We move palletised goods between open-frame stations and floor lanes in narrow aisles, and can no longer staff the work on every shift. We need an autonomous pallet stacker: a driverless truck that fetches, lifts and sets down pallets by itself.

1. Volume: 300 trucks a year.
2. Load: 1,000 kg with its centre 600 mm from the fork face, goods up to 1 m high. Lift: 1,000 mm.
3. Pallets: open underneath, 750 mm wide and 800 to 1,200 mm deep. Three runners, each 70 mm wide (one central, one at each edge), leave 97 mm free height under the deck.
4. Station frames leave a floor gap 100 mm high and 650 mm wide under the pallet.
5. Size in automatic travel, without a pallet: at most 1,800 mm long and 900 mm wide, and it must pass a 2,200 mm door. It must turn within a radius of 1,500 mm.
6. Mass without load: at most 550 kg, for our mezzanine floor.
7. Laden travel at 1.3 m/s or more; full lift with full load within 12 s.
8. Six hours of work between charges. Our 24 V docks have two horizontal contact shoes, 89 and 129 mm above the floor. Each carries 50 A and presses with 50 N.
9. Staff must be able to walk with the truck and drive, steer and lift by hand. The hand control must stand a person leaning on its grips with 400 N.
10. Indoors, dry, on level sealed concrete.
11. Safety to ISO 3691-4.
12. Build cost: at most €13,000.

The maker is a builder of industrial trucks. It has machining, sheet metal, welding, coating, electrical and assembly bays, with regional suppliers for castings, forgings, mouldings, rubber, gears, springs, hydraulics, drives and electronics.

---

**What the pallet and the floor decide**

1. **Legs under the load, not a counterweight.** With 1 m forks, the length limit leaves 800 mm of body. A front axle 50 mm behind the fork face sees 1,000 kg × 650 mm = 650,000 kg·mm. A 550 kg truck, even with all its mass at the far end, answers with 550 × 750 = 412,500. It tips. The open pallets and station frames leave room for legs, so load rollers go under the load. Their pivots stand 1,300 mm from the bumper's front and the load centre at 1,210, so the load stays inside the wheelbase.

2. **Forks that nest over the legs.** The lowered fork top is at 84 mm, 13 below the pallet deck. Each 160 wide blade is an inverted channel of 6.35 plate over a 136 wide leg. The forks stand 400 between centres, clear of all three runners. At 1,000 long they suit the 1,200 pallet, but would stick out about 200 beyond an 800 one set against the fork face. In a lane the tips would then lift the next pallet too, so the truck takes every pallet under 1,000 deep short of the fork face, its far edge level with the tips. Each order states the pallet's depth; the pallet camera measures the way to its near edge, and the drive counts that off until 1,000 less the depth is left. The 800 one stands 200 off, within the pallet sensor's 400, and has its load centre at 200 + 400 = 600, as rated.

3. **One wheel that drives and steers.** Two separately driven wheels would steer only if the load rollers could swivel, and there is no height for that under the forks. So one 230 × 70 polyurethane wheel on the centreline does both, 1,100 ahead of the roller pivots. Two sprung castors steady the body. Turned square, the truck pivots between its load rollers, and the bumper corner sweeps 1,339 mm.

**Carrying 1,000 kg in 84 mm of height**

4. **Legs.** Of the load, 1,010/1,100 reaches the rollers: 4.5 kN per leg. At the root of the leg's window, 4.5 kN × 756 mm = 3.4 kN·m acts on 92 × 50.8 mm, which gives 86 MPa before the truck's own weight. Each leg is one piece of 50.8 mm S355. Its window widens from 44 to 90 as the bending falls. Four 74 mm rollers sit in two rocking pairs, so each pair shares its load on uneven floor.

5. **Forks.** Each blade root takes 4.9 kN × 600 mm = 2.9 kN·m. The bare channel has about 11,900 mm³, so 247 MPa, and three times the load would pass yield. A 31.75 mm rib, which drops into the leg's window, raises this to 34,000 mm³, which leaves 87 MPa.

6. **Mast.** The load hangs 673 mm from the chains: 6.6 kN·m. Carriage rollers 290 apart turn this into 11.4 kN each, against 45 kN static. Two 114 × 41 channels of 60,600 mm³ each see 54 MPa.

**Lifting one metre under a low mast**

7. **A half-stroke ram with chains.** A direct ram needs a closed length of about 1.2 m and would stand some 2.2 m high when out, far above the 1,478 mm mast. A 500 mm ram with two chains lifts 1,000 mm, at twice the force. With about 85 kg of carriage, (1,085 × 9.81) × 2 = 21.3 kN. On a 50.8 bore (2,027 mm²) that is 105 bar; relief is at 140. A 40 bore would need 170 bar before any margin. Each 12A chain carries 5.3 kN of its 31.

8. **Hydraulics, for cost.** An electric screw would need another servo, a holding brake and a long precision screw. The cost aim decides for a catalogue 2.2 kW power pack and a cylinder made on the lathe. At 100 mm/s the ram takes 50 × 2,027 mm³/s = 6.1 l/min, about 3,000 rpm from a 2 cm³ pump. A check valve holds the load, a burst valve guards the hose, and a regulator limits lowering to 50 mm/s.

**Moving and stopping on one tyre**

9. **Traction.** Truck and load weigh about 490 + 1,000 kg. Rolling at 2% takes 292 N and 0.5 m/s² takes 745 N. Over a 115 mm radius that is 119 N·m. The 5 N·m motor and 20:1 gearbox give 90 continuous and 220 peak. Cruising speed is 1.5 m/s.

10. **Steering.** Scrub is about 0.8 × 3.7 kN × 35 mm = 104 N·m, and would be about 150 with a full 800 mm pallet against the fork face, its load nearer the wheel. A 1.27 N·m servo through 35:1 and 123/20 gives 273 N·m, about 230 after losses. A four-point slewing bearing carries the wheel unit. The range is ±110°.

11. **Seeing people.** Two corner scanners look out through slots in the skirt, and a rubber safety edge surrounds the front. A safety controller limits speed by steering angle and fork height. The navigation lidar stands on a post above the load's usual height, with its top at 1,920.

**A hand control that survives leaning**

12. The tiller steers by wire, so no linkage crosses the drive unit. It stands on a folded channel reaching forward from the bulkhead. With the arm right down, 400 N × 535 mm = 214 N·m at the channel's root, on 4,900 mm³: 44 MPa. A switch allows hand driving only between 30° and 60° of tilt. In that zone, with the tiller straight, a belly button leads the bumper.

**Power and moving leads**

13. A 24 V, 100 Ah lithium iron phosphate battery stores 2.4 kWh, which is six hours at an estimated mean of 400 W. Battery leads are 50 mm² for 110 A. Two copper strips meet the dock shoes and are live only when docked. Carriage leads hang in a wrapped loop behind the bulkhead. Lidar and camera leads rise inside a duct and the post. The hose is clipped to a castor pedestal.

**Making 300 a year**

- Frame, carriage, covers and tiller: laser-cut and folded sheet, plate and sawn tube, welded in jigs. At this volume jigs pay and large moulds do not. Shapes keep to flat outlines and straight folds.
- Legs: flame-cut, then drilled for pins.
- Cylinder parts, axles and pins: turned. Steering gears: turned and hobbed.
- Tiller head and camera hood: printed PA12, since both are hollow and small.
- Contact insulator: milled acetal.
- Bought: motors, gearboxes, slewing bearing, rollers, castors, chains, power pack, battery, sensors and controllers.

**Assembly and service**

1. Weld and coat the chassis with mast and legs, the carriage and the covers.
2. Fit the roller pairs and castors, then the cylinder.
3. Lower the complete drive unit into its well.
4. Lower the carriage into the mast; fit sheaves and chains.
5. Fit the electrical panel and power pack, then deck, tiller, scanners, post and screen.
6. Lay the harnesses (those of forks and post went in earlier), fit the battery, then skirt and cover.

Eight screws free the cover, which slides forward past the tiller; with its front clamp and leads off, the battery then comes out forwards. The drive unit lifts out only after tiller, deck, power pack and the traction drive behind it are off, the price of a short body.

**Check against the brief**

The model below still lacks the sensing ahead of the forks and the larger battery. The first holds up release for people's safety, the second for the six hours.

1. 300 a year: the processes chosen suit it, but the bays' capacity isn't shown; the hours per truck in each bay have to be worked out.
2. 1,000 kg at 600 mm: met by calculation in legs, forks, mast and chains; proof load to be tested. Lift 1,000 mm: met. For 1 m high goods at full lift, the load centre is about 180 mm inside the edge of the support triangle and 1,584 high, so about 1 m/s² sideways would tip the truck. This narrow stance is a weak spot. Raised forks therefore limit speed to 0.3 m/s; tilt to be tested.
3. Pallets: met, with 13 mm under the deck; those under 1,000 deep are taken short of the fork face. How closely the truck stops there is to be tested.
4. Station gap: met; legs and lowered forks together are 84 high and 560 across, in a gap of 100 × 650.
5. 1,610 × 775 mm against 1,800 × 900, 1,920 high for the 2,200 door, and 1,339 mm radius against 1,500: met. With the tiller pulled down, the length is about 1,840.
6. Mass: the drawn parts add up to about 490 kg, 60 under the limit; to be weighed.
7. 1.5 m/s against 1.3: met by calculation, as rolling takes 34 of the 90 N·m. The lift's 10 s leave out the pump's leakage and its drop in speed under load. For 12 s it must deliver 5.1 l/min at 105 bar, which the power pack's maker has to confirm. Both to be tested laden.
8. Six hours: met only by emptying the battery, with no reserve for ageing, so missed in service; to be tested. Aged to 80%, the battery must still hold 2.4 kWh, so it has to grow to at least 2.4 / 0.8 = 3 kWh, or 125 Ah, and further if the measured mean is above the estimated 400 W; this takes room under the cover, mass and money, which have to be worked out. Dock heights: met, with 22 mm wide strips centred at 89 and 129. Their leads are 16 mm² behind a 60 A fuse; how warm the contacts get at 50 A and 50 N is to be tested.
9. Hand driving: met, by thumb throttles, tiller and lift keys. Leaning: 44 MPa at the bridge with the tiller straight. At full lock the lowered arm also twists the open channel, with 400 N × 247 mm = 99 N·m; the stress from this has still to be calculated. The whole tiller is to be tested.
10. Indoor floor: met, with polyurethane wheels and sprung castors.
11. ISO 3691-4: not yet met forks first; the rest to be tested. Stopping from 1.5 m/s in 1.0 m needs a grip of up to about 0.6 on the single drive tyre. If the laden test finds less, the scanners' field must grow or the speed fall toward 1.3 m/s. Forks first, no safety scanner looks straight ahead, only the fork-tip sensors and the pallet camera and sensor, so driverless speed is held to 0.3 m/s. Safety-rated sensing must cover this side too, with and without a pallet; where it finds a free view, and its cost, have to be worked out.
12. €13,000: not costed; parts and labour have to be priced before release, with the larger battery and the added sensing. The power pack, the single drive wheel and fabrication without moulds serve it.

design.py (build123d, millimetres) builds the pieces and their assembly, and ends with product, the parts list, where each made piece names the folder of its shop programs. Its other words: bodies: what moves as one, the first standing still; joins: how the copies of a body hold; joints: a tree, each at 0 in the pose drawn; stops: copies that meet at the end of a range; loops: pins that close a linkage; couples: gears, screws, belts and cables; rolls: how it runs on the floor; springs: their two ends; cables: drawn only; order: each copy with the way it comes from, and how far; show: about six seconds of the product at work; along: threaded on before the wire is fixed; carries: the load of its use; yearly: how many are made in a year; spec: the ratings, loads, sizes and flows of such a product; drives: what moves each axis; tools: tool points with their payload; unit: two parts of one bought reducer or screw; harnesses: wires and cables with their ends, holds and runs, cut to length. Part 1 of 6:

FILE: design.py
"""Narrow-aisle autonomous pallet stacker, 1,000 kg, 1 m lift. Drive end at y = 0, forks toward +y."""
import math

from build123d import *


# ---- Stock gauges and threads
T2, T3, T5, T6, T8, T10, T13, T25 = 1.9, 3.04, 4.76, 6.35, 7.94, 9.53, 12.7, 25.4
PITCH = {3: 0.5, 4: 0.7, 5: 0.8, 6: 1, 8: 1.25, 10: 1.5, 12: 1.75, 14: 2}
CLEAR = {3: 3.4, 4: 4.5, 5: 5.5, 6: 6.6, 8: 9, 10: 11, 14: 15}
FINE_PITCH = 1.5
EDGE_BREAK = 0.3  # on cut pieces that a hand meets and that are too large for the tumbler
SENSING_GAP = 2  # the inductive safety switches are surely on within 3.2 of steel, and surely off beyond 6
SIDES = (-1, 1)


def pair(u, v):
    """A point and its mirror image."""
    return [(-u, v), (u, v)]


def four(du, dv, u=0, v=0):
    """The corners of a hole pattern, du and dv from its middle."""
    return [(u + a * du, v + b * dv) for b in SIDES for a in SIDES]


def polar(r, angle):
    return r * math.cos(math.radians(angle)), r * math.sin(math.radians(angle))


def circle_of(count, d, start=0):
    return [polar(d / 2, start + 360 * k / count) for k in range(count)]


# ---- Envelope and pose
LENGTH, WIDTH, HEIGHT = 1610, 775, 1920
TRAVEL, RAISED = 1000, 790
STROKE, RAM_OUT = TRAVEL / 2, RAISED / 2

# ---- Forks and legs
FORK_L, FORK_W, FORK_H, FORK_X, FORK_TOP = 1000, 160, 60, 200, 84
FORK_FACE = LENGTH - FORK_L
FORK_BEND, FORK_NOSE, FORK_DROOP, FORK_RIB, ROLLER_WINDOW = 14.5, 100, 14, (260, 500), (76, 150)
SHANK_W, SHANK_D, HEEL_H = 158.75, 38.1, 150
HEEL_LEAN = math.degrees(math.atan((FORK_W - SHANK_W) / 2 / HEEL_H))
# The heel block is solid; its front weld fills a bevel and ends in an 8 fillet. The rib's tongue comes up through the blade into that weld
HEEL_BLOCK_H, HEEL_BEVEL, RIB_T, RIB_TONGUE = 95, 16, 31.75, 80
EYE_Y, EYE_HOLES = 865, [(0, -11), (0, 11)]  # fork-tip eye, from the fork face
CONDUIT_D, CONDUIT_WALL, CONDUIT_BEND, CONDUIT_X = 6.35, 0.7, 60, 41.5
CONDUIT_WAY = [(19.5, -45), (CONDUIT_X, 370), (CONDUIT_X, 770)]  # from the rib out past the roller window
LEG_W, LEG_H, LEG_Z, LEG_END = 136, 50.8, 20, 1420
LEG_SLOT, LEG_GAP, LEG_WINDOW_Y = 44, 90, (544, 940, 1390)  # the window widens as the bending falls
CHANNEL_W, CHANNEL_D = 41.275, 114.3
LEG_TOP, LEG_INSIDE, LEG_PIN_X = LEG_Z + LEG_H, FORK_X - LEG_W / 2, (LEG_W + LEG_GAP) / 4
BOGIE_Y, BOGIE_Z, BOGIE_PIN, BOGIE_HALF = 1300, LEG_Z + LEG_H / 2, 16, 48
BOGIE_STOP, BOGIE_ROCK = (22, 0), 9.1  # a peg in a wide hole ends the rocking at a sill of 15
BOGIE_BAR, BOGIE_BUSH, AXLE_PIN = 15.875, 18, 4  # bright bar, runs in the bushes as drawn
ROLLER_D, ROLLER_W, ROLLER_SEAT, LINK_X = 74, 70, 20, 36
LINK_MID = LINK_X + T8 / 2
BEARING_BORE, BEARING_D, BEARING_W = 20, 47, 14  # 6204
ROLLER_SPACER, ROLLER_SHIM = (20.5, 27), 1.8  # the shims leave the bearings 0.4 of end play between the links

# ---- Body
BODY_HALF, BODY_FRONT = 343, 46  # inside faces of cover and skirt
MAST_Y = 420
BULKHEAD_Y, FLANGE_Y, BULKHEAD_BEND = MAST_Y - T6, 370, 14.5
FLOOR_Z, CORNER_CUT = 305, 45  # top of the chassis plate
UNDER_Z = FLOOR_Z - T25
CREASE_Z, DECK_Y, DECK_Z = 760, 250, 835
DECK_UNDER = DECK_Z - T3
DECK_RIB_Y, DECK_LIP_L, DECK_LIP_X = DECK_Y + 12, 266, 177
SLOPE = math.degrees(math.atan2(DECK_Z - CREASE_Z, DECK_Y - BODY_FRONT + T2))
SLOPE_L = (DECK_Z - CREASE_Z) / math.sin(math.radians(SLOPE))
STEM_SLOT, KNUCKLE_SLOT, TONGUE_L = 46, 80, 122  # the cover slides straight off past the tiller's stem and pivot pin
SKIRT_Z, SCAN_SLOT_Z, SCAN_SLOT_X, SCAN_SLOT_Y = 21, (118, 162), 215, 300
TAB_HOLE, COVER_TAB_Y, SKIRT_TAB_Y, SIDE_SCREW_Y = 22, 120, 190, 384
COVER_SCREWS = [(COVER_TAB_Y, FLOOR_Z + TAB_HOLE), (SIDE_SCREW_Y, FLOOR_Z + TAB_HOLE), (SIDE_SCREW_Y, 560), (SIDE_SCREW_Y, 790)]
SKIRT_SCREWS = [(SKIRT_TAB_Y, UNDER_Z - TAB_HOLE), (SIDE_SCREW_Y, UNDER_Z - TAB_HOLE), (SIDE_SCREW_Y, 75)]
DECK_ANGLE, DECK_SCREW_X, DECK_SCREW_Y = 26, 326, (275, 352)
BUMPER_Z, BUMPER_R, RAIL_H = (20, 54), 76, 26
BUMPER_MID = sum(BUMPER_Z) / 2
RAIL_FRONT_X, RAIL_SIDE_Y = (-240, -80, 80, 240), (150, 340)
STRIP_L, STRIP_W, STRIP_PITCH, STRIP_SCREW_X, STRIP_SINK = 155, 22, 40, 21, 3
STRIP_POCKET, STRIP_R = (STRIP_L + 0.8, STRIP_W + 0.6), 3.5
INSULATOR, INSULATOR_Z, INSULATOR_HOLES, INSULATOR_THREAD = (172, 88, 15), 109, four(76, 37.5), 10.5
STUD_POCKET = (12.5, 8.5)  # each stud is locked to its strip, metal on metal, by a nut in this pocket
INSULATOR_RECESS, INSULATOR_EDGE = (54, 8, 2), 3
SOCKET_AT, SOCKET_THREAD, SOCKET_CAP = (-203, 222), 40, 56
CONTACT_PLATE_W, CONTACT_PLATE_Z = 262, (59, 161)
CARRIER_Y, CARRIER_BAR_Z, CARRIER_TIES, CARRIER_HOLES = BODY_FRONT + 1, (185, 240), pair(60, 228), [(-168, 75), *pair(112, 75)]
CONTROL_Y, STOP_X, BUTTON_X, SELECTOR_X, DISCONNECT_X, CONTROL_D = 320, -301, (-241, -180), -119, 287, 22
CONTROLS_X = (STOP_X, *BUTTON_X, SELECTOR_X)
DISCONNECT_Y = 350  # its knob stays 30 clear of the grip at full lock
DISCONNECT_HOLES, RIB_TIE, EDGE_PLUG_X = [(0, -24), (0, 24)], (28, -13), -160
WEB_X = 145
CASTOR_X, CASTOR_Y, CASTOR_D, CASTOR_TRAIL, CASTOR_HOLES = 250, 295, 100, 30, four(30, 40)
PEDESTAL = (114.3, 120, 127)
CASTOR_SHIM = 0.91  # shimmed until the wheel just touches the floor with its arm on the lower stop
CASTOR_H = UNDER_Z - PEDESTAL[2] - CASTOR_SHIM
CASTOR_AXLE, CASTOR_ARM, CASTOR_TRAVEL = (CASTOR_TRAIL, CASTOR_D / 2 - CASTOR_H), 65, 16
CASTOR_PIVOT = (CASTOR_TRAIL - CASTOR_ARM, CASTOR_AXLE[1] + CASTOR_TRAVEL / 2)
CASTOR_SWING = 2 * math.degrees(math.atan(CASTOR_TRAVEL / 2 / CASTOR_ARM))
CASTOR_STOP = polar(26, 90 - CASTOR_SWING / 2)  # a pin in a slot, from the pivot
# Two springs of 27 N/mm, 80 long when free, give 470 N at each wheel and 780 N on a sill of 15: the drive tyre keeps 2 kN empty and 2.8 kN laden
CASTOR_SPRING_D, CASTOR_WIRE, CASTOR_SPRING_L, CASTOR_SPRING_TOP, CASTOR_SPRING_AT = 26, 4, 66, -26, pair(36, 5)
SCANNER_X, SCANNER_Y, SCANNER_Z, SCANNER_SIZE = 295, 100, 160, 60
SCANNER_HOLES, SCANNER_THREAD, SCANNER_FOOT, SCANNER_PORTS = pair(22, 38), 10, pair(16, 52), pair(11, 16)

# ---- Mast
MAST_OUT, MAST_MID, MAST_TOP = 236.5, MAST_Y + CHANNEL_D / 2, 1478
MAST_IN = MAST_OUT - CHANNEL_W
BEAM_D, BEAM_H, BEAM_TOP, TUBE_WALL, TUBE_R, THICK_TUBE_R = 38.1, 60.325, 1472, 3, 6, 9.5
BEAM_Y, BEAM_Z = MAST_Y - BEAM_D / 2, BEAM_TOP - BEAM_H
DUCT_W, DUCT_HOLES_Z = 76.2, (-20, 16, 31, 40)  # about the underside of the crossbeam
DUCT_X, DUCT_Z = -MAST_IN - DUCT_W / 2, DECK_Z + 1
BEAM_INLET_X, BEAM_INLET, BEAM_SLOT, SLOT_R, HAND_HOLE = -215, 32, (56, 22), 5.5, 22
POST_W, POST_D, POST_Y, POST_TOP, POST_HOLES = 95.25, 76.2, 375, 1833, four(72, 34)
POST_Z = BEAM_TOP + T8 + T5
CAP, CAP_POCKET, CAP_SCREW_Y, CAP_SCREW_Z = (122, 102, 21), 15, 18, 8
CAP_SOCKET, CAP_BORE = (POST_W + 0.6, POST_D + 0.6), 25
CAP_TOP = POST_TOP - CAP_POCKET + CAP[2]
WING_DROP, WING_REACH, WING_W = 25, 31, 56
WING_Z, POST_CHEEK_Z = POST_TOP - CAP_SCREW_Z - WING_DROP, POST_TOP - CAP_POCKET - 1
LAMP_T, LAMP_ROOT = 10, POST_W / 2 + T3 + 0.4 - CAP[0] / 2
LAMP_WAY, LAMP_SPIGOT, LAMP_HOLES = 10.5, 9, [(20, -16), (20, 16)]
LIDAR_SIZE, LIDAR_BASE, LIDAR_HOLES = 65, 38, four(22, 22)
HOOD, HOOD_WALL, HOOD_Z, HOOD_HOLES, HOOD_SEAT = (72, 64, 58), 2.5, 1783, pair(30, -18), 7
DEPTH_CAMERA, DEPTH_TILT, DEPTH_LENS, DEPTH_SCREW_Z, HOOD_CABLE_Y = (46, 22, 24), 40, (-20, 34), -18, 17  # tilted ahead of plumb
SCREEN, SCREEN_AT, GLASS, AERIAL_X = (312, 206, 40), (-176, 335, 1266), (264, 178), 123
VESA = four(50, 50)  # VESA 100, M4
SCREEN_BUTTON_X = -67
SCREEN_PORT_X, SCREEN_FIX_Z = -56, (-50, 0, 50)
SWITCH_POST, SWITCH_POST_Z, SWITCH_X = 19.05, (805, 1035), -70
LOOP_X, LOOP_Y, LOOP_FIXED_Z, LOOP_MOVING_Z = -74, 538, 670, 170  # carriage cables
GROMMET_AT = (LOOP_X, 765)
ENCODER_AT, ENCODER_HOLES, DRAW_WIRE = (114, 180), pair(15, 22), (144, 460, 270)
LOW_LIFT, LOW_SWITCH_L = 150, 45  # up to this lift the right carriage cheek damps the forks-low switch

# ---- Carriage, heights as lowered
BAR_L, BAR_T, BAR_H, CARRIAGE_TOP, BAR_HOLE_X = 608, 19.05, 57.15, 447, 136
BAR_BACK = FORK_FACE - SHANK_D
BAR_Y = BAR_BACK - BAR_T
CHEEK_X, CHEEK_T, CHEEK_D = 175, 15.875, 114.3
LOW_SWITCH_AT = (CHEEK_X + CHEEK_T / 2, FORK_TOP + LOW_LIFT)
MAST_ROLLER_D, MAST_ROLLER_W, MAST_ROLLER_Z, STUB_D, STUB_COLLAR = 88, 22, (120, 410), 25, 3
STUB_END, STUB_SPIGOT, PAD_HOLE, PAD_HEAD, PAD_STEM = STUB_COLLAR + MAST_ROLLER_W + 3, 13, (14, 24), 3, 20
PAD_OUT = MAST_OUT - T13 - 0.5 - PAD_HEAD - CHEEK_X - CHEEK_T  # set 0.5 off the web; each pad adjusts 2 in and 4 out
STOP_D, STOP_L = 18, 14
LIFT_STOP_Z = MAST_ROLLER_Z[1] + TRAVEL + (MAST_ROLLER_D + STOP_D) / 2
VANE_Z = (58, 74)  # the vane's arm stays clear of the cylinder seat even when the forks lie on the legs
CAMERA_Z, CAMERA_HOLES, CAMERA_PORT_X = 270, pair(25, 0), -54
PALLET_SENSOR_AT, HUB_AT, HUB_HOLES = (88, FORK_TOP + 20), (-30, 190), [(0, -24), (0, 24)]

# ---- Lift cylinder and chains
RAM_Y, SEAT_T = 487, 31.75
SEAT_TOP = LEG_Z + SEAT_T
BORE, BARREL_D, BARREL_L, ROD_D, ROD_THREAD = 50.8, 63.5, 588, 31.75, 16
BASE_H, BASE_LIP, PORT_Z, PORT_FACE, PORT_THREAD = 42, 8, 21, 28, 16
PORT_FLAT, PORT_DEPTH, OIL_WAY, OIL_POCKET, PISTON_THREAD, HEAD_SOCKET = 30, (14, 19), 8, (32, 2), (23, 4), 22
PISTON_H, SEAL_Z, SEAL_D, GUIDE_Z, GUIDE_D = 40, (6, 14), 40.8, (22, 32), 47.8
GLAND_IN, GLAND_H, GLAND_THREAD, GLAND_CORE, WIPER = 40, 52, 55, 53.4, (40, 6)
GLAND_GROOVE_D, GLAND_GROOVE_Z, O_RING_ROOM, BACK_UP_T = 46.8, 5, 3.4, 1.4  # O-ring 46 x 2.5, with its back-up ring on the outer side
BARREL_TOP = SEAT_TOP + BASE_H + BARREL_L
PISTON_Z = SEAT_TOP + BASE_H + BASE_LIP + RAM_OUT
ROD_L, HEAD_W, HEAD_FOOT, HEAD_BLADE, HEAD_AXLE, HEAD_H, HEAD_PIN_Z = 557, 38.1, 28, 16, 82, 144, 10
HEAD_Z = PISTON_Z + PISTON_H + ROD_L
SHEAVE_Z = HEAD_Z + HEAD_AXLE
GUARD_HOLES = [(0, -10), (0, 10)]
CHAIN_X, CHAIN_R, CHAIN_ROLLER, SHEAVE_W = 25, 50, 11.9, 29  # ISO 606 12A, pitch 19.05; 26.9 over the pins leaves 3.5 to the rod head
SHEAVE_BORE, SHEAVE_SEAT, SHEAVE_RACE = 25, 52, 20.6  # 3205-2RS
SHEAVE_RIM, SHEAVE_RIDGE = 80, 12
SADDLE_Z, LUG_Z, HOOP_Z, HOOP_R, HOOP_END = 600, 120, 520, BARREL_D / 2 + 3, BULKHEAD_Y - 8 - RAM_Y
ANCHOR_EYE = 55
NIPPLE_L, ELBOW_REACH, ELBOW_LEG, HOSE_D, HOSE_CLIP_AT, HOSE_LEAN = 22, 95, 58, 13, (345, 204), 8

# ---- Drive and steering unit
DRIVE_Y, WHEEL_D, WHEEL_W, RIM_D, WHEEL_PILOT, WHEEL_WEB = 200, 230, 70, 175, 50, (-4, 10)
AXLE_Z = WHEEL_D / 2
WHEEL_BOLTS = circle_of(5, 76)
HELICAL_RATIO, BEVEL_RATIO, COUNTER_X, GEARBOX_TOP = 3.2, 6.25, 63, 260
MODULE, RING_TEETH, PINION_TEETH, RING_H, BACKLASH, REDUCER_RATIO = 2, 123, 20, 20, 0.1, 35
PINION_X = -MODULE * (RING_TEETH + PINION_TEETH) / 2
PINION_Z, PINION_FACE, PINION_H, SHAFT_D, KEY = 258, 24, 42, 19, (6, 32)  # DIN 6885 key
SLEW_BORE, SLEW_RACE, SLEW_D, SLEW_H, SLEW_STEP = 90, 150, 210, 25, 2
SLEW_Z, SLEW_SEAT, KEYWAY_TOP = GEARBOX_TOP + RING_H, SLEW_D + 0.1, SHAFT_D / 2 + 2.8
INNER_BOLTS, OUTER_BOLTS = circle_of(6, 116)[1:], circle_of(6, 187, 30)
WELL_D, DRIVE_PLATE_X, DRIVE_PLATE_HALF = 266, (-195, 165), 142
DRIVE_TOP = FLOOR_Z + T13
DRIVE_BOLTS = [*four(145, 122), (-178, -70), (-178, 70), (150, 0)]
MOTOR_SIZE, MOTOR_L, MOTOR_PILOT, MOTOR_BOLTS, BRAKE_H, MOTOR_ENCODER_H = 110, 160, 95, four(46, 46), 42, 24
MOTOR_SHAFT_L, SHAFT_THREAD, SHAFT_PLAY, INPUT_TOP, INPUT_WEB = 55, 16, 0.02, 300, 8  # DIN 332 D centre hole, M6
INPUT_SEAT = DRIVE_TOP - MOTOR_SHAFT_L
REDUCER_FLANGE, REDUCER_L, REDUCER_PILOT, REDUCER_BOLTS = 84, 92, 60, four(35, 35)
SERVO_SIZE, SERVO_L, SERVO_PILOT, SERVO_SHAFT, SERVO_BOLTS = 60, 118, 50, 14, circle_of(4, 70, 45)
SERVO_KEY, SERVO_KEY_TOP, SERVO_KEYWAY_TOP, SERVO_KEY_Z = (5, 18), 9, 9.3, -17
SET_SCREW_AT = [(0, REDUCER_L + SERVO_KEY_Z)]
STEER_RANGE, PEG_R, PEG_D = 110, 112, 10
STEER_STOPS = [polar(PEG_R + 4, 90 + s * (STEER_RANGE + 9)) for s in SIDES]
# The safety encoder reads the ring gear through a gear of its own, 13 teeth round from the pinion
ANGLE_TURN, ANGLE_FLANGE_TURN = 13 * 360 / RING_TEETH, 55
ANGLE_AT = polar(PINION_X, ANGLE_TURN)
ANGLE_BODY, ANGLE_FLANGE, ANGLE_PILOT, ANGLE_HOLES = (58, 56), (63.5, 7), (31.75, 7), circle_of(4, 74, ANGLE_FLANGE_TURN + 45)
ANGLE_SHAFT, ANGLE_SHAFT_L, ANGLE_PIN, ANGLE_PIN_Z = 10, 31, 3, 295
ANGLE_GEAR_Z, ANGLE_GEAR_FACE, ANGLE_GEAR_H, ANGLE_HUB = 268, 10, 35, 20

# ---- Tiller
TILLER_Y, PIVOT_Z, PIVOT_D, TILT_RANGE, SWIVEL_RANGE = 110, 830, 12, 75, 90  # right down at full lock, the grips stay 45 above the deck
KNUCKLE_W, KNUCKLE_DROP, KNUCKLE_R = 56, 30, 26
ARM_W, ARM_D, ARM_TOP, GRIP_Z = 57.15, 44.45, 272, 256  # heights above the pivot
PIVOT_CLIP_X = ARM_W / 2 + T5 + 0.6
HANDLEBAR_D, GRIP_D, GRIP_SPAN, THROTTLE_X = 19.05, 26, (80, 185), 59
HEAD_SHELL_W, HEAD_SHELL_Y, HEAD_SHELL_Z, HEAD_WALL, NECK_D, NECK_TOP, NECK_Y = 115, (-27, 50), (220, 281), 3, 31, 332, 26
KEYPAD_HOLES = four(49, 22, 0, sum(HEAD_SHELL_Z) / 2)
SPRING_FOOT, SPRING_TOP, SPRING_PIN, SLEEVE_L = (-13, -13), (4, 130), 6, 19.5  # (y, z) from the pivot
SPRING_L = math.dist(SPRING_FOOT, SPRING_TOP)
SPRING_LEAN = -math.degrees(math.atan2(SPRING_TOP[0] - SPRING_FOOT[0], SPRING_TOP[1] - SPRING_FOOT[1]))
SPRING_AXLE, SPRING_CLIP_X = SPRING_PIN - 0.1, ARM_W / 2 + 0.3  # bright bar
DRIVE_ZONE, CAM_R = (30, 60), 30.5  # outside this tilt the truck brakes; inside it the belly button leads the bumper by 53 or more
TILT_SWITCH, TILT_SWITCH_X, TILT_FACE_Z, TILT_NOSE = (12, 26, 40), 16.5, CAM_R + SENSING_GAP, (10, 5)
TILT_SWITCH_HOLES, TILT_SWITCH_SLOT, TILT_SWITCH_THREAD = [(TILT_SWITCH_X, TILT_FACE_Z + z) for z in (10, 30)], 6.4, 9
ARM_SLOT_W, ARM_SLOT_TOP = 7, 70
STEM_D, JOURNAL_D, STEM_BORE, STEM_FOOT = 40, 30, 18, 640
BRIDGE_Z, BRIDGE_W, BRIDGE_H, BRIDGE_BOLTS = 740, 100, 45, [*pair(64, 708), *pair(28, 772)]
BRIDGE_Y, BRIDGE_FOOT = BULKHEAD_Y - T10, [(76, -BRIDGE_H - 5, 6), (76, -16, 6), (55, 0, 6), (55, 46, 6)]
HOUSING_D, HOUSING_Z, BUSH_D, BUSH_FLANGE, HOUSING_BOLTS = 50, (-60, 13), 34, 2, circle_of(4, 66)
COLLAR_Z = BRIDGE_Z + HOUSING_Z[1] + BUSH_FLANGE
STEM_CLIP_Z = BRIDGE_Z + HOUSING_Z[0] - BUSH_FLANGE - 1.8
SWIVEL_LUG_W = 16
SWIVEL_STOPS = pair(29, -(SWIVEL_LUG_W + 13) / 2)  # the lug meets the heads of two M8 screws
ANGLE_SENSOR_Z, TETHER_HOLES = 644, pair(12, 708)

# ---- Supply and controls
BATTERY, BATTERY_AT, BATTERY_LEDGE, CLAMP_HOLES = (164, 220, 440), (250, 192), (10, 18), pair(32, 25)  # two tiers of four 130 x 37 x 200 cells
MAT_T = 3
BATTERY_Z = FLOOR_Z + T2 + MAT_T - 0.4
PACK_AT, PACK_HOLES = (-270, 325, 520), [(-30, 30), (15, 30)]
SPEAKER_AT, SPEAKER_HOLES = (-270, 190), pair(42, 0)
PUMP_STUDS, BATTERY_STUDS, BATTERY_SOCKET = [(-88, 158), (-64, 158)], [(-60, 75), (-35, -35)], (60, 290)
BATTERY_TIES, TIE_BRIDGE = [(-50, 360), (-22, 220), (-12, 100)], (24, 6, 12)  # bridges on the back of the case, for the minus lead
RISER_X, RISER_Y = 186, 372  # ways through the chassis plate
TIE_RAIL_H, TIE_PITCH, UNDER_RAIL, FLOOR_RAIL_Y, BRIDGE_RAIL_Y = 12, 64, (183, 220), 350, 280
LACING_X, LACING_Z, LACING_HALF, LACING_H, LACING_W, LACING_TABS = -15, (474, 678), 165, 36, 12, (-161, -88)
LACING_HOLES, CLIP_BORE, CLIP_OFF, CLIP_EAR = pair(LACING_HALF + 11, 0), 11, 10, 14
PANEL_Y = 400
PANEL_SCREWS = [(-188, 338), (315, 335), (-188, 800), (315, 770), (12, 630)]
# Units on the panel: middle (x, z), then width, height and depth
UNITS = {
    "Steering drive": ((-85, 385), (100, 80, 36)),
    "Traction drive": ((65, 390), (160, 96, 48)),
    "Computer": ((88, 605), (130, 100, 52)),
    "Network switch": ((-146, 738), (100, 56, 30)),
    "Converter": ((120, 755), (76, 56, 28)),
    "Supply fuses": ((250, 700), (136, 64, 26)),
    "Drive fuses": ((250, 460), (136, 64, 26)),
    "Main contactor": ((202, 580), (60, 72, 26)),
    "Charge contactor": ((298, 580), (52, 72, 26)),
    "Return bar": ((250, 385), (136, 22, 26)),
}
FUSE_STUDS = {"in": ("ring M8", 48, 18), "link": ("ring M8", -48, 18), **{k: ("ring M8", 32 * k - 80, -18) for k in (1, 2, 3, 4)}}
CONTACTOR_PORTS = {"in": ("ring M8", 0, 22), "out": ("ring M8", 0, -22), "coil": ("Micro-Fit 2x1", -19, 0)}
# Their terminals and sockets: kind, and place about the unit's middle
PORTS = {
    "Steering drive": {"supply": ("XT60 2", 30, 22), "motor": ("MR60 3", -30, -18),
                       "encoder": ("Micro-Fit 2x2", -34, 22), "control": ("Micro-Fit 2x3", -4, 22)},
    "Traction drive": {"plus": ("ring M6", 66, 14), "minus": ("ring M6", 66, -14),
                       "U": ("ring M6", -68, -30), "V": ("ring M6", -44, -30), "W": ("ring M6", -20, -30),
                       "encoder": ("Micro-Fit 2x3", 0, 34), "brake": ("Micro-Fit 2x1", 20, 34), "control": ("Micro-Fit 2x4", 42, 34)},
    "Computer": {"supply": ("pluggable 5.08 2", 35, 32), "lan": ("RJ45", -40, 30), "can": ("pluggable 3.81 3", -40, -30)},
    "Network switch": {"supply": ("pluggable 3.81 2", 40, -13), **{k + 1: ("RJ45", 19 * (k % 4) - 37, 26 * (k // 4) - 13) for k in range(8)}},
    "Converter": {"in": ("Mini-Fit 2x1", -22, -12), "out": ("Mini-Fit 2x2", 20, -12)},
    "Supply fuses": FUSE_STUDS, "Drive fuses": FUSE_STUDS,
    "Main contactor": {**CONTACTOR_PORTS, "coil": ("Micro-Fit 2x2", -19, 0)}, "Charge contactor": CONTACTOR_PORTS,
    "Return bar": {k: ("ring M8", 22 * k - 77, 0) for k in range(1, 7)},
}
SOCKETS = {"XT60 2": (16, 8.5), "MR60 3": (21, 9), "RJ45": (12, 11), "Mini-Fit 2x1": (5.6, 10), "Mini-Fit 2x2": (10, 10), "Micro-Fit 2x1": (4.2, 7.2),
           "Micro-Fit 2x2": (7.2, 7.2), "Micro-Fit 2x3": (10.2, 7.2), "Micro-Fit 2x4": (13.2, 7.2), "pluggable 5.08 2": (10.6, 9),
           "pluggable 3.81 2": (8.6, 7.4), "pluggable 3.81 3": (12.4, 7.4)}
STUD_BASE, STUD_L, LUG_T, LINK_PITCH = 5, 14, 2, 80
SPRING_WASHER = {6: (6.4, 14, 1.5), 8: (8.4, 18, 2)}  # DIN 6796, pressed flat: bore, outside, thickness; each springs back 0.2 or more
DISCONNECT_HALF, DISCONNECT_STUDS = 33, pair(14, -34)
BOARD, BOARD_AT, BOARD_T, STANDOFF_H = (190, 120), (-95, 600), 1.6, 14
BOARD_HOLES = [*four(90, 55), (0, -55), (0, 55), (62, 15)]
ROW, FEED, BUS, FIELDS = 44, ("SENSOR_24V", "GND"), ("CANH", "CANL"), ("FIELD_1", "FIELD_2", "FIELD_3")
# The board's sockets: family, place, and the net at each pin. Sockets that take the same plug have supply and signals on the same pins
BOARD_SOCKETS = {
    "J1": ("Mini-Fit", 84, ROW, ("VIN", "GND")),
    "J2": ("Micro-Fit", 70, ROW, ("PC_24V", "GND")),
    "J3": ("Micro-Fit", 58, ROW, ("NET_24V", "GND")),
    "J4": ("Nano-Fit", 80, -ROW, ("SAFE", "MAIN", "TEST_A", "MAIN_OPEN", "+24V", "CHARGE", "PRECHARGE", "GND")),
    "J5": ("Micro-Fit", -80, ROW, ("PUMP_FEED", "PUMP", "LOWER_FEED", "LOWER")),
    "J6": ("Micro-Fit", 61, -ROW, (*FEED, *BUS, "STO_A", "STO_B", "DRIVE_RUN", "GND")),
    "J7": ("Micro-Fit", 2, -ROW, (*FEED, *BUS, "STO_A", "STO_B")),
    "J8": ("Micro-Fit", 44, 15, ("+24V", "GND", *BUS, "STO_A", "STO_B", "DRIVE_RUN", "SAFE", "PUMP_FEED", "LOWER_FEED", "TEST_A", "TEST_B")),
    "J9": ("XH", -44, -ROW, ("TEST_A", "EDGE_A", "TEST_B", "EDGE_B", "TEST_A", "UNPLUGGED")),
    "J10": ("XH", -66, -ROW, (*FEED, "LEFT_A", "LEFT_B", *FIELDS)),
    "J11": ("XH", 39, -ROW, (*FEED, "RIGHT_A", "RIGHT_B", *FIELDS)),
    "J12": ("XH", -83, -ROW, ("+24V", "ALARM")),
    "J13": ("XH", -14, -ROW, (*FEED, "ZERO")),
    "J14": ("XH", -26, ROW, (*FEED, "LIMIT")),
    "J15": ("XH", 19, -ROW, (*FEED, *BUS)),
    "J16": ("XH", 20, ROW, (*FEED, *BUS)),
    "J17": ("XH", 40, ROW, (*FEED, *BUS)),
    "J18": ("Nano-Fit", 73, -33, (*BUS, "GND") * 2),
    "J19": ("XH", -6, ROW, (*FEED, "TIP_L", "TIP_R", "PALLET")),
    "J20": ("Micro-Fit", 44, -1, ("LEFT_A", "LEFT_B", "RIGHT_A", "RIGHT_B", *FIELDS, "EDGE_A", "EDGE_B",
                                  "UNPLUGGED", "MAIN_OPEN", "LIMIT", "TIP_L", "TIP_R", "ZERO", "GND")),
}
SAFETY, SAFETY_AT, SAFETY_HOLES = (50, 130, 90), (-BRIDGE_W / 2, 225, 712), four(71, 8)
EXPANSION_W = 22.5
EXPANSION_X = -SAFETY[0] - EXPANSION_W / 2
# The contacts of the deck's controls, and the safety controller's terminal plugs: x, y, top or underside, and the net at each pin
DECK_CONTACTS = {"stop": ("TEST_C", "STOP_A", "TEST_D", "STOP_B"), "start": ("TEST_C", "START"), "reset": ("TEST_D", "RESET"),
                 "mode": ("TEST_C", "MANUAL", "TEST_D", "AUTOMATIC")}
BASE_PORTS = {  # 16 of its 20 inputs, 9 of its 10 outputs
    "tiller": ((-14, -15, -1), ("+24V", "GND", "TILT_A", "TILT_B", "TEST_E", "BELLY_A", "TEST_F", "BELLY_B")),
    "speed": ((-36, -35, -1), ("SPEED_5V", "SPEED_0V", "SIN_P", "SIN_N", "COS_P", "COS_N")),
    "outputs": ((-14, 36, -1), BOARD_SOCKETS["J8"][3]),
    "sensors": ((-36, 28, -1), BOARD_SOCKETS["J20"][3]),
}
EXPANSION_PORTS = {  # 8 of its 12 inputs, 2 of its 4 outputs, and both poles of its relay
    "deck": ((EXPANSION_X, 35, 1), sum(DECK_CONTACTS.values(), ())),
    "lamps": ((EXPANSION_X, -15, 1), ("LAMP_L", "GND", "LAMP_R", "GND")),
    "steering": ((EXPANSION_X, -50, -1), ("+24V", "GND", "STEER_CANH", "STEER_CANL")),
    "brake coil": ((EXPANSION_X, -15, -1), ("COIL", "COIL_RETURN")),
    "forks": ((EXPANSION_X, 25, -1), ("+24V", "GND", "LOW_A", "LOW_B")),
    "brake feed": ((EXPANSION_X, 52, -1), ("BRAKE", "BRAKE_RETURN")),
}
SAFETY_PORTS = {**BASE_PORTS, **EXPANSION_PORTS}

# ---- Load
PALLET, PALLET_DECK, CARTON_H = (750, 800, 125), 28, 756
PALLET_GAP = max(2, FORK_L - PALLET[1])  # a pallet shorter than the forks stands off their face, its far edge level with the tips


# =========================== Features, used inside a BuildPart ===========================
CUT = Mode.SUBTRACT
WAYS = {"X": (1, 0, 0), "Y": (0, 1, 0), "Z": (0, 0, 1)}
# Turns that point a piece's +z to the right, left, rear, front and floor
RIGHT, LEFT, REAR, FORE, DOWN = Rot(0, 90, 0), Rot(0, -90, 0), Rot(-90, 0, 0), Rot(90, 0, 0), Rot(180, 0, 0)
OUTWARD = {-1: LEFT, 1: RIGHT}


def across(size, middle=0):
    return middle - size / 2, middle + size / 2


def sketch_plane(axis, at):
    """Square to an axis; its coordinates are (y, z), (x, z) or (x, y)."""
    return {"X": Plane.YZ.offset(at), "Y": Plane.XZ.offset(-at), "Z": Plane.XY.offset(at)}[axis]


def outline(*corners):
    """A polygon; a third number rounds that corner."""
    with BuildSketch() as sketch:
        with BuildLine():
            Polyline(*[c[:2] for c in corners], close=True)
        make_face()
        for u, v, r in (c for c in corners if len(c) > 2 and c[2]):
            fillet(sketch.vertices().sort_by_distance((u, v, 0))[0], r)
    return sketch.sketch


def symmetric(*half):
    """An outline from its right half."""
    return outline(*half, *[(-c[0], *c[1:]) for c in reversed(half)])


def rectangle(u, v, r=0):
    return outline((u[0], v[0], r), (u[1], v[0], r), (u[1], v[1], r), (u[0], v[1], r))


def bent(line, t, r):
    """The section of a bent sheet: the metal lies left of the line, r is the inside radius."""
    points = [Vector(*p) for p in line]
    normals = [Vector(0, 0, 1).cross(b - a).normalized() for a, b in zip(points, points[1:])]
    near, far = [], []
    for p, before, after in zip(points, normals[:1] + normals, normals + normals[-1:]):
        q, turn = p + (before + after) * (t / (1 + before.dot(after))), before.cross(after).Z
        radii = (0, 0) if abs(turn) < 1e-9 else (r + t, r) if turn > 0 else (r, r + t)
        near.append((p.X, p.Y, radii[0]))
        far.append((q.X, q.Y, radii[1]))
    return outline(*near, *reversed(far))


def prism(sketch, span, axis="Z", mode=Mode.ADD):
    extrude(sketch_plane(axis, min(span)) * sketch, amount=abs(span[1] - span[0]), dir=WAYS[axis], mode=mode)


def block(x, y, z, r=0, mode=Mode.ADD):
    prism(rectangle(x, y, r), z, mode=mode)


def boss(d, span, at=((0, 0),), axis="Z", mode=Mode.ADD):
    with Locations(*[sketch_plane(axis, sum(span) / 2).location * Pos(*p) for p in at]):
        Cylinder(d / 2, abs(span[1] - span[0]), mode=mode)


def holes(d, span, at=((0, 0),), axis="Z"):
    boss(d, span, at, axis, CUT)


def slots(length, width, span, at=((0, 0),), axis="Z", angle=0, mode=CUT):
    with BuildSketch() as sketch:
        with Locations(*at):
            SlotOverall(length, width, rotation=angle)
    prism(sketch.sketch, span, axis, mode)


def hexagon(flats, span, at=((0, 0),), axis="Z", mode=Mode.ADD):
    with BuildSketch() as sketch:
        with Locations(*at):
            RegularPolygon(flats / 2, 6, major_radius=False)
    prism(sketch.sketch, span, axis, mode)


def box_tube(u, v, wall, r, span, axis="Z"):
    prism(rectangle(across(u), across(v), r), span, axis)
    prism(rectangle(across(u - 2 * wall), across(v - 2 * wall), r - wall), span, axis, CUT)


def turned(*profile, place=Location(), mode=Mode.ADD):
    """Revolves (diameter, z) points about the z of a place."""
    section = place * (Plane.XZ * outline(*[(p[0] / 2, *p[1:]) for p in profile]))
    revolve(section, Axis.Z.located(place), mode=mode)


def ring(bore, d, span, edge=0.0):
    """A sleeve, with all four edges chamfered if edge is given."""
    z0, z1 = span
    if edge:
        turned((bore, z0 + edge), (bore + 2 * edge, z0), (d - 2 * edge, z0), (d, z0 + edge),
               (d, z1 - edge), (d - 2 * edge, z1), (bore + 2 * edge, z1), (bore, z1 - edge))
    else:
        turned((bore, z0), (d, z0), (d, z1), (bore, z1))


def groove(d, root, z, width):
    """The four profile points of a square groove."""
    return (d, z), (root, z), (root, z + width), (d, z + width)


def blind_holes(d, depth, places, drill=None, past=0.0):
    """Holes down the -z of each place; the drill goes past the finished depth and leaves its point."""
    drill, floor = drill or d, depth + past
    step = [(drill, -depth), (drill, -floor)] if past else []
    for place in places:
        turned((0, 0), (d, 0), (d, -depth), *step, (0, -floor - 0.3 * drill), place=place, mode=CUT)


def blind_threads(d, depth, places):
    blind_holes(d, depth, places, round(d - PITCH[d], 1), 3 * PITCH[d])


def square_edges(part):
    normals = {}
    for face in part.faces():
        for edge in face.edges():
            normals.setdefault(edge, []).append(face.normal_at(edge @ 0.5))
    return [edge for edge, sides in normals.items() if abs(sides[0].dot(sides[-1])) < 0.1 and edge.geom_type in (GeomType.LINE, GeomType.CIRCLE)]


def break_edges(part, t, where=lambda point: True):
    """Breaks both rims of the outline and the windows of a plate that is t thick."""
    chamfer([edge for edge in square_edges(part) if not edge.is_closed and abs(edge.length - t) > 0.01 and where(edge @ 0.5)], EDGE_BREAK)


def gear_blank(teeth):
    return Face(Wire.make_circle(MODULE * (teeth + 2) / 2))


def gear_outline(teeth):
    """Involute spur teeth of 20 degrees, one tooth on +x."""
    pressure, pitch_r = math.radians(20), MODULE * teeth / 2
    base_r, root_r, tip_r = pitch_r * math.cos(pressure), pitch_r - 1.25 * MODULE, pitch_r + MODULE
    start_r = max(base_r, root_r + 0.3 * MODULE)

    def half_angle(r):
        roll = math.acos(base_r / r)
        return math.degrees((math.pi * MODULE / 2 - BACKLASH) / (2 * pitch_r) + math.tan(pressure) - pressure - math.tan(roll) + roll)

    foot = half_angle(start_r) + math.degrees(0.2 * MODULE / root_r)
    edges = []
    for k in range(teeth):
        mid = 360 * k / teeth
        rise, fall = ([polar(r, mid + s * half_angle(r)) for r in (start_r, pitch_r, tip_r)] for s in SIDES)
        edges += [Edge.make_line(polar(root_r, mid - foot), rise[0]), Edge.make_three_point_arc(*rise),
                  Edge.make_three_point_arc(rise[2], polar(tip_r, mid), fall[2]), Edge.make_three_point_arc(*fall[::-1]),
                  Edge.make_line(fall[0], polar(root_r, mid + foot)),
                  Edge.make_line(polar(root_r, mid + foot), polar(root_r, mid + 360 / teeth - foot))]
    return Face(Wire(edges))


def skirt_line(out):
    """The plan of the skirt, from its left rear end round the front, so far outside its inner face."""
    x, y = BODY_HALF + out, BODY_FRONT - out
    cut = CORNER_CUT + (out - T3) * (2 - math.sqrt(2))
    return [(-x, MAST_Y), (-x, y + cut), (-x + cut, y), (x - cut, y), (x, y + cut), (x, MAST_Y)]


def ears(name):
    """The two fixing holes of a panel unit, about its middle."""
    w, h, _ = UNITS[name][1]
    return [(s * (w / 2 - 6), s * (h / 2 + 6)) for s in SIDES]


# Places that several pieces share
SLOPE_PLANE = Plane(Pos(0, BODY_FRONT - T2, CREASE_Z) * Rot(SLOPE, 0, 0))
SCANNERS = [Pos(s * SCANNER_X, SCANNER_Y, SCANNER_Z) * Rot(0, 0, s * 45) for s in SIDES]
SCANNER_FEET = [at * Pos(x, y, UNDER_Z - SCANNER_Z) * DOWN for at in SCANNERS for x, y in SCANNER_FOOT]
CARRIER_FEET = [Pos(*p, UNDER_Z) * DOWN for p in CARRIER_HOLES]
DEPTH_VIEW = Pos(0, *DEPTH_LENS) * Rot(90 - DEPTH_TILT, 0, 0)
BATTERY_CLAMPS = [Pos(*BATTERY_AT, FLOOR_Z) * Rot(0, 0, turn) * Pos(0, BATTERY[1] / 2, 0) for turn in (0, 180)]
CLAMP_FEET = [at * Pos(*p) for at in BATTERY_CLAMPS for p in CLAMP_HOLES]
TIE_RAILS = [*[Pos(s * UNDER_RAIL[0], UNDER_RAIL[1], UNDER_Z) * Rot(0, 0, 90) * DOWN for s in SIDES], Pos(0, FLOOR_RAIL_Y, FLOOR_Z),
             Pos(0, BRIDGE_RAIL_Y, BRIDGE_Z - T5) * Rot(0, 0, 90) * DOWN, Pos(0, BAR_Y + 8, RAISED + FORK_TOP + BAR_H)]
LACING_SCREWS = [(LACING_X + x, z) for z in LACING_Z for x, _ in LACING_HOLES]
UNIT_SCREWS = [(x + u, z + v) for name, ((x, z), _) in UNITS.items() for u, v in ears(name)]


# =========================== Chassis and mast: one MIG weldment, with its shims and stops ===========================
def make_bulkhead(brushed=True):
    wall = (BULKHEAD_Y, MAST_Y)
    with BuildPart() as part:
        prism(bent([(BODY_HALF, FLANGE_Y), (BODY_HALF, MAST_Y), (-BODY_HALF, MAST_Y), (-BODY_HALF, FLANGE_Y)], T6, BULKHEAD_BEND),
              (LEG_Z, DECK_UNDER))
        holes(44, wall, [(0, SEAT_TOP + PORT_Z)], "Y")
        holes(32, wall, [GROMMET_AT], "Y")
        holes(4, wall, [(LOOP_X + CLIP_EAR, LOOP_FIXED_Z)], "Y")
        holes(24, wall, [ENCODER_AT], "Y")
        holes(12, wall, [LOW_SWITCH_AT], "Y")
        holes(CLEAR[5], wall, [(ENCODER_AT[0] + u, ENCODER_AT[1] + v) for u, v in ENCODER_HOLES], "Y")
        holes(7, wall, pair(HOOP_R, HOOP_Z), "Y")
        holes(CLEAR[10], wall, [(PACK_AT[0] + u, PACK_AT[2] + v) for u, v in PACK_HOLES], "Y")
        holes(CLEAR[8], wall, BRIDGE_BOLTS, "Y")
        holes(6, wall, PANEL_SCREWS, "Y")
        holes(6, across(WIDTH), [p for p in COVER_SCREWS + SKIRT_SCREWS if p[0] == SIDE_SCREW_Y], "X")
        if brushed:
            break_edges(part, T6)
    return part.part


def make_chassis_plate(brushed=True):
    half, front, notch, through = BODY_HALF - 1, BODY_FRONT - T3, BODY_HALF - T6 - 1, (UNDER_Z, FLOOR_Z)
    with BuildPart() as part:
        prism(symmetric((BODY_HALF + T3 - CORNER_CUT, front), (half, front + CORNER_CUT - 4), (half, FLANGE_Y - 1), (notch, FLANGE_Y - 1, 3),
                        (notch, BULKHEAD_Y - BULKHEAD_BEND), (notch - BULKHEAD_BEND, BULKHEAD_Y)), through)
        # Well for the drive unit, its pinion and its encoder gear, ways for cables and hose
        holes(WELL_D, through, [(0, DRIVE_Y)])
        holes(60, through, [(PINION_X, DRIVE_Y)])
        holes(52, through, [(ANGLE_AT[0], DRIVE_Y + ANGLE_AT[1])])
        slots(64, 48, through, pair(RISER_X, RISER_Y))
        holes(10, through, [(x, DRIVE_Y + y) for x, y in DRIVE_BOLTS])
        blind_threads(6, 12, SCANNER_FEET + CLAMP_FEET + CARRIER_FEET)
        blind_threads(4, 8, [Pos(SPEAKER_AT[0] + x, SPEAKER_AT[1] + y, FLOOR_Z) for x, y in SPEAKER_HOLES])
        if brushed:
            break_edges(part, T25)
    return part.part


def make_chassis_web():
    with BuildPart() as part:
        prism(outline((-12, 0), (-130, 0), (-130, -20), (-48, -160, 60), (-20, -240), (0, -240), (0, -12)), across(T10), "X")
        holes(36, across(T10), [(-38, ENCODER_AT[1] - UNDER_Z)], "X")
        holes(14, across(T10), [(HOSE_CLIP_AT[0] - BULKHEAD_Y, HOSE_CLIP_AT[1] - UNDER_Z)], "X")  # lets a driver reach the hose clip's screw
    return part.part


def make_tie_rail():
    with BuildPart() as part:
        prism(symmetric((1.5 * TIE_PITCH + 16, 0), (1.5 * TIE_PITCH + 16, TIE_RAIL_H, 4)), across(T3), "Y")
        for k in (-1.5, -0.5, 0.5, 1.5):
            prism(rectangle(across(16, k * TIE_PITCH), (-7, 7), 2), across(T3), "Y", CUT)
    return part.part


def make_castor_pedestal():
    w, length, h = PEDESTAL
    with BuildPart() as part:
        box_tube(w, h, T10, 16, across(length), "Y")
        holes(10, (-h / 2, 0), CASTOR_HOLES)
        holes(4, (0, w), [(HOSE_CLIP_AT[0] - CASTOR_Y, HOSE_CLIP_AT[1] - UNDER_Z + h / 2)], "X")
    return part.part


def make_castor_shim():
    with BuildPart() as part:
        block(across(82), across(104), (0, CASTOR_SHIM), 8)
        holes(CLEAR[10], (0, CASTOR_SHIM), CASTOR_HOLES)
    return part.part


def make_cover_tab():
    with BuildPart() as part:
        prism(symmetric((18, 0), (18, TAB_HOLE + 12, 8)), across(T6), "X")
        holes(6, across(T6), [(0, TAB_HOLE)], "X")
    return part.part


def make_deck_bracket():
    middle = sum(DECK_SCREW_Y) / 2
    with BuildPart() as part:
        prism(bent([(0, -DECK_ANGLE - 8), (0, 0), (-DECK_ANGLE, 0)], T5, 5), across(2 * (FLANGE_Y - middle)), "Y")
        holes(5, (-T5, 0), [(DECK_SCREW_X - BODY_HALF, y - middle) for y in DECK_SCREW_Y])
    return part.part


def make_leg(brushed=True):
    """One piece of plate, on which the mast stands; a rated pallet stresses it to 86 MPa. The origin is on the bogie's pivot."""
    root, wide, far, tip = (y - BOGIE_Y for y in (*LEG_WINDOW_Y, LEG_END))
    with BuildPart() as part:
        prism(symmetric((LEG_W / 2, MAST_Y - BOGIE_Y), (LEG_W / 2, tip, 35)), across(LEG_H))
        prism(symmetric((LEG_SLOT / 2, root, 15), (LEG_GAP / 2, wide, 200), (LEG_GAP / 2, far, 12)), across(LEG_H), mode=CUT)
        holes(BOGIE_PIN, across(LEG_W), axis="X")
        holes(5, across(LEG_H), pair(LEG_PIN_X, 0))
        holes(8, across(LEG_W), [BOGIE_STOP], "X")
        if brushed:
            chamfer(square_edges(part), EDGE_BREAK)
    return part.part


def make_mast_foot():
    with BuildPart() as part:
        prism(outline((0, 0), (CHANNEL_D + 8, 0), (CHANNEL_D + 8, 80), (70, 200), (0, 200)), across(T6), "X")
    return part.part


def make_mast_channel(brushed=True):
    """Its back lies on y = 0 and its flanges, the roller tracks, point to +y."""  # the rolled profile's root radii are left out
    with BuildPart() as part:
        block(across(CHANNEL_D), (0, CHANNEL_W), (0, MAST_TOP - LEG_TOP))
        block(across(CHANNEL_D - 2 * T13), (T13, CHANNEL_W), (0, MAST_TOP - LEG_TOP), mode=CUT)
        holes(10, (0, T13), [(0, LIFT_STOP_Z - LEG_TOP)], "Y")
        if brushed:
            chamfer(part.faces().sort_by(Axis.Z)[-1].edges(), EDGE_BREAK)
    return part.part


def make_stop_sleeve():
    """Keeps an upper mast roller in its channel, or meets the steering peg."""
    with BuildPart() as part:
        ring(10.5, STOP_D, (0, STOP_L))
    return part.part


def make_cylinder_seat():
    with BuildPart() as part:
        block(across(2 * LEG_INSIDE), (MAST_Y - RAM_Y, MAST_Y + CHANNEL_D - RAM_Y), (-SEAT_T, 0))
        holes(20, (-SEAT_T, 0))
    return part.part

def make_saddle():
    """Cradles the barrel and takes the fixed chain anchors."""
    with BuildPart() as part:
        prism(symmetric((55, MAST_Y - RAM_Y), (55, -40), (40, -12)), (0, T10))
        holes(BARREL_D, (0, T10))
        holes(CLEAR[14], (0, T10), pair(CHAIN_X, -CHAIN_R))
    return part.part


def make_saddle_rib():
    """Spreads the chains' pull over the bulkhead."""
    with BuildPart() as part:
        prism(outline((0, 0), (0, -200), (10, -200), (30, 0)), across(T10), "X")
    return part.part


def make_crossbeam():
    with BuildPart() as part:
        box_tube(BEAM_D, BEAM_H, TUBE_WALL, TUBE_R, across(2 * MAST_OUT), "X")
        block(*map(across, BEAM_SLOT), (0, BEAM_H), SLOT_R, CUT)  # cable ways
        block(across(BEAM_INLET, BEAM_INLET_X), across(BEAM_SLOT[1]), (-BEAM_H, 0), SLOT_R, CUT)
        holes(HAND_HOLE, (0, BEAM_H), [(BEAM_INLET_X, 0)])  # straight above the duct, for feeding the leads
    return part.part


def make_beam_strap():
    with BuildPart() as part:
        block(across(T13), (-BEAM_D, CHANNEL_D - 8), (0, BEAM_H))
    return part.part


def make_post_seat():
    with BuildPart() as part:
        block(across(186), across(100), (0, T8), 4)
        holes(6, (0, T8), POST_HOLES)
        slots(*BEAM_SLOT, (0, T8), [(0, BEAM_Y - POST_Y)])
    return part.part


def make_seat_gusset():
    with BuildPart() as part:
        prism(outline((0, 0), (-50, 0), (-50, -5), (-5, -30), (0, -30)), across(T5), "X")
    return part.part


def make_cable_duct():
    screen = SCREEN_AT[2] - DUCT_Z
    with BuildPart() as part:
        box_tube(DUCT_W, BEAM_D, T5, THICK_TUBE_R, (0, BEAM_Z - DUCT_Z))
        holes(24, (-BEAM_D, 0), [(SCREEN_AT[0] + SCREEN_PORT_X - DUCT_X, screen)], "Y")
        holes(CLEAR[4], across(BEAM_D), [(12 - DUCT_W / 2, BEAM_Z - DUCT_Z + DUCT_HOLES_Z[0])], "Y")  # clear of the tube's corner
        holes(5, (-DUCT_W, 0), [(0, screen + z) for z in SCREEN_FIX_Z], "X")
    return part.part


def make_duct_cap():
    """Closes the duct's top beside the crossbeam; its upright leg is pierced."""
    w = DUCT_W - CHANNEL_W - T13
    with BuildPart() as part:
        prism(bent([(-BEAM_D, 46), (-BEAM_D, 0), (0, 0)], T3, 3.2), (-w, 0), "X")
        holes(CLEAR[4], (-BEAM_D, -BEAM_D + T3), [(7 - w, z) for z in DUCT_HOLES_Z if z > 0], "Y")
    return part.part


def make_switch_post():
    h = SWITCH_POST_Z[1] - SWITCH_POST_Z[0]
    with BuildPart() as part:
        box_tube(SWITCH_POST, SWITCH_POST, T2, 3, (0, h))
        holes(CLEAR[4], (0, SWITCH_POST), [(0, h - 8)], "Y")
    return part.part


def make_switch_post_foot():
    with BuildPart() as part:
        prism(rectangle((-18, SWITCH_POST / 2), (0, 44), 3), (-T3, 0), "Y")
    return part.part


# =========================== Covers ===========================
def make_cover(brushed=True):
    r, half, front, foot = 2, BODY_HALF + T2, BODY_FRONT - T2, FLOOR_Z + 0.5
    relief_y, relief_z = BODY_FRONT + r + 0.5, CREASE_Z - 5
    stem = (TILLER_Y - front) / math.cos(math.radians(SLOPE))
    with BuildPart() as part:
        prism(bent([(-half, MAST_Y), (-half, front), (half, front), (half, MAST_Y)], T2, r), (foot, DECK_Z))
        prism(outline((0, relief_z), (relief_y, relief_z), (relief_y, CREASE_Z + (relief_y - front) * math.tan(math.radians(SLOPE))),
                      (DECK_Y, DECK_Z), (0, DECK_Z)), across(WIDTH), "X", CUT)
        # The sloping top, folded back between the sides
        prism(bent([(DECK_Y, DECK_Z), (front, CREASE_Z), (front, relief_z - 10)], T2, r), across(2 * (BODY_HALF - r)), "X")
        extrude(SLOPE_PLANE * rectangle(across(2 * BODY_HALF - 0.8), (6, SLOPE_L)), amount=T2, dir=-SLOPE_PLANE.z_dir)
        with BuildSketch(SLOPE_PLANE):
            with Locations((0, stem + SLOPE_L / 2 - 1)):
                SlotCenterToCenter(SLOPE_L, STEM_SLOT, rotation=90)
            with Locations((0, SLOPE_L)):
                RectangleRounded(KNUCKLE_SLOT, 2 * (TONGUE_L + 1.5), 2)
            with Locations((0, 18)), GridLocations(9, 0, 3, 1):
                Circle(1.5)
        extrude(amount=-T2, mode=CUT)
        holes(8, across(WIDTH), COVER_SCREWS, "X")
        if brushed:
            break_edges(part, T2, lambda point: point.Y > relief_y + 5 or point.Z < relief_z - 5)  # all but the corner reliefs
    return part.part


def make_deck(brushed=True):
    sheet, reach = (DECK_UNDER, DECK_Z), polar(TONGUE_L, SLOPE)
    with BuildPart() as part:
        block(across(2 * BODY_HALF - 1), (DECK_Y + 2, MAST_Y), sheet)
        # A tongue fills the cover's slot behind the tiller
        prism(bent([(DECK_Y + 20, DECK_Z), (DECK_Y, DECK_Z), (DECK_Y - reach[0], DECK_Z - reach[1])], T3, 3.2), across(KNUCKLE_SLOT - 2), "X")
        block((DUCT_X - 34, DUCT_X + 34), (MAST_Y - BEAM_D + TUBE_WALL, MAST_Y + 10), sheet, 5, CUT)
        holes(CONTROL_D + 0.4, sheet, [*[(x, CONTROL_Y) for x in CONTROLS_X], (DISCONNECT_X, DISCONNECT_Y)])
        holes(CLEAR[5], sheet, [(DISCONNECT_X + x, DISCONNECT_Y + y) for x, y in DISCONNECT_HOLES])
        holes(6.5, sheet, [p for y in DECK_SCREW_Y for p in pair(DECK_SCREW_X, y)])
        if brushed:
            break_edges(part, T3)
    return part.part


def make_deck_rib():
    with BuildPart() as part:
        prism(symmetric((312, 0), (312, -8), (280, -22)), (0, T5), "Y")
        slots(12, 6, (0, T5), [(x + RIB_TIE[0], RIB_TIE[1]) for x in CONTROLS_X], "Y")
    return part.part


def make_deck_lip():
    """The rear edge of the cover's sloping top rests on it."""
    slope, reach = math.radians(SLOPE), polar(24, SLOPE)
    knee = DECK_Y - (T3 - T2 / math.cos(slope)) / math.tan(slope)
    with BuildPart() as part:
        prism(bent([(DECK_RIB_Y, 0), (knee, 0), (knee - reach[0], -reach[1])], T3, 3.2), across(DECK_LIP_L), "X")
    return part.part
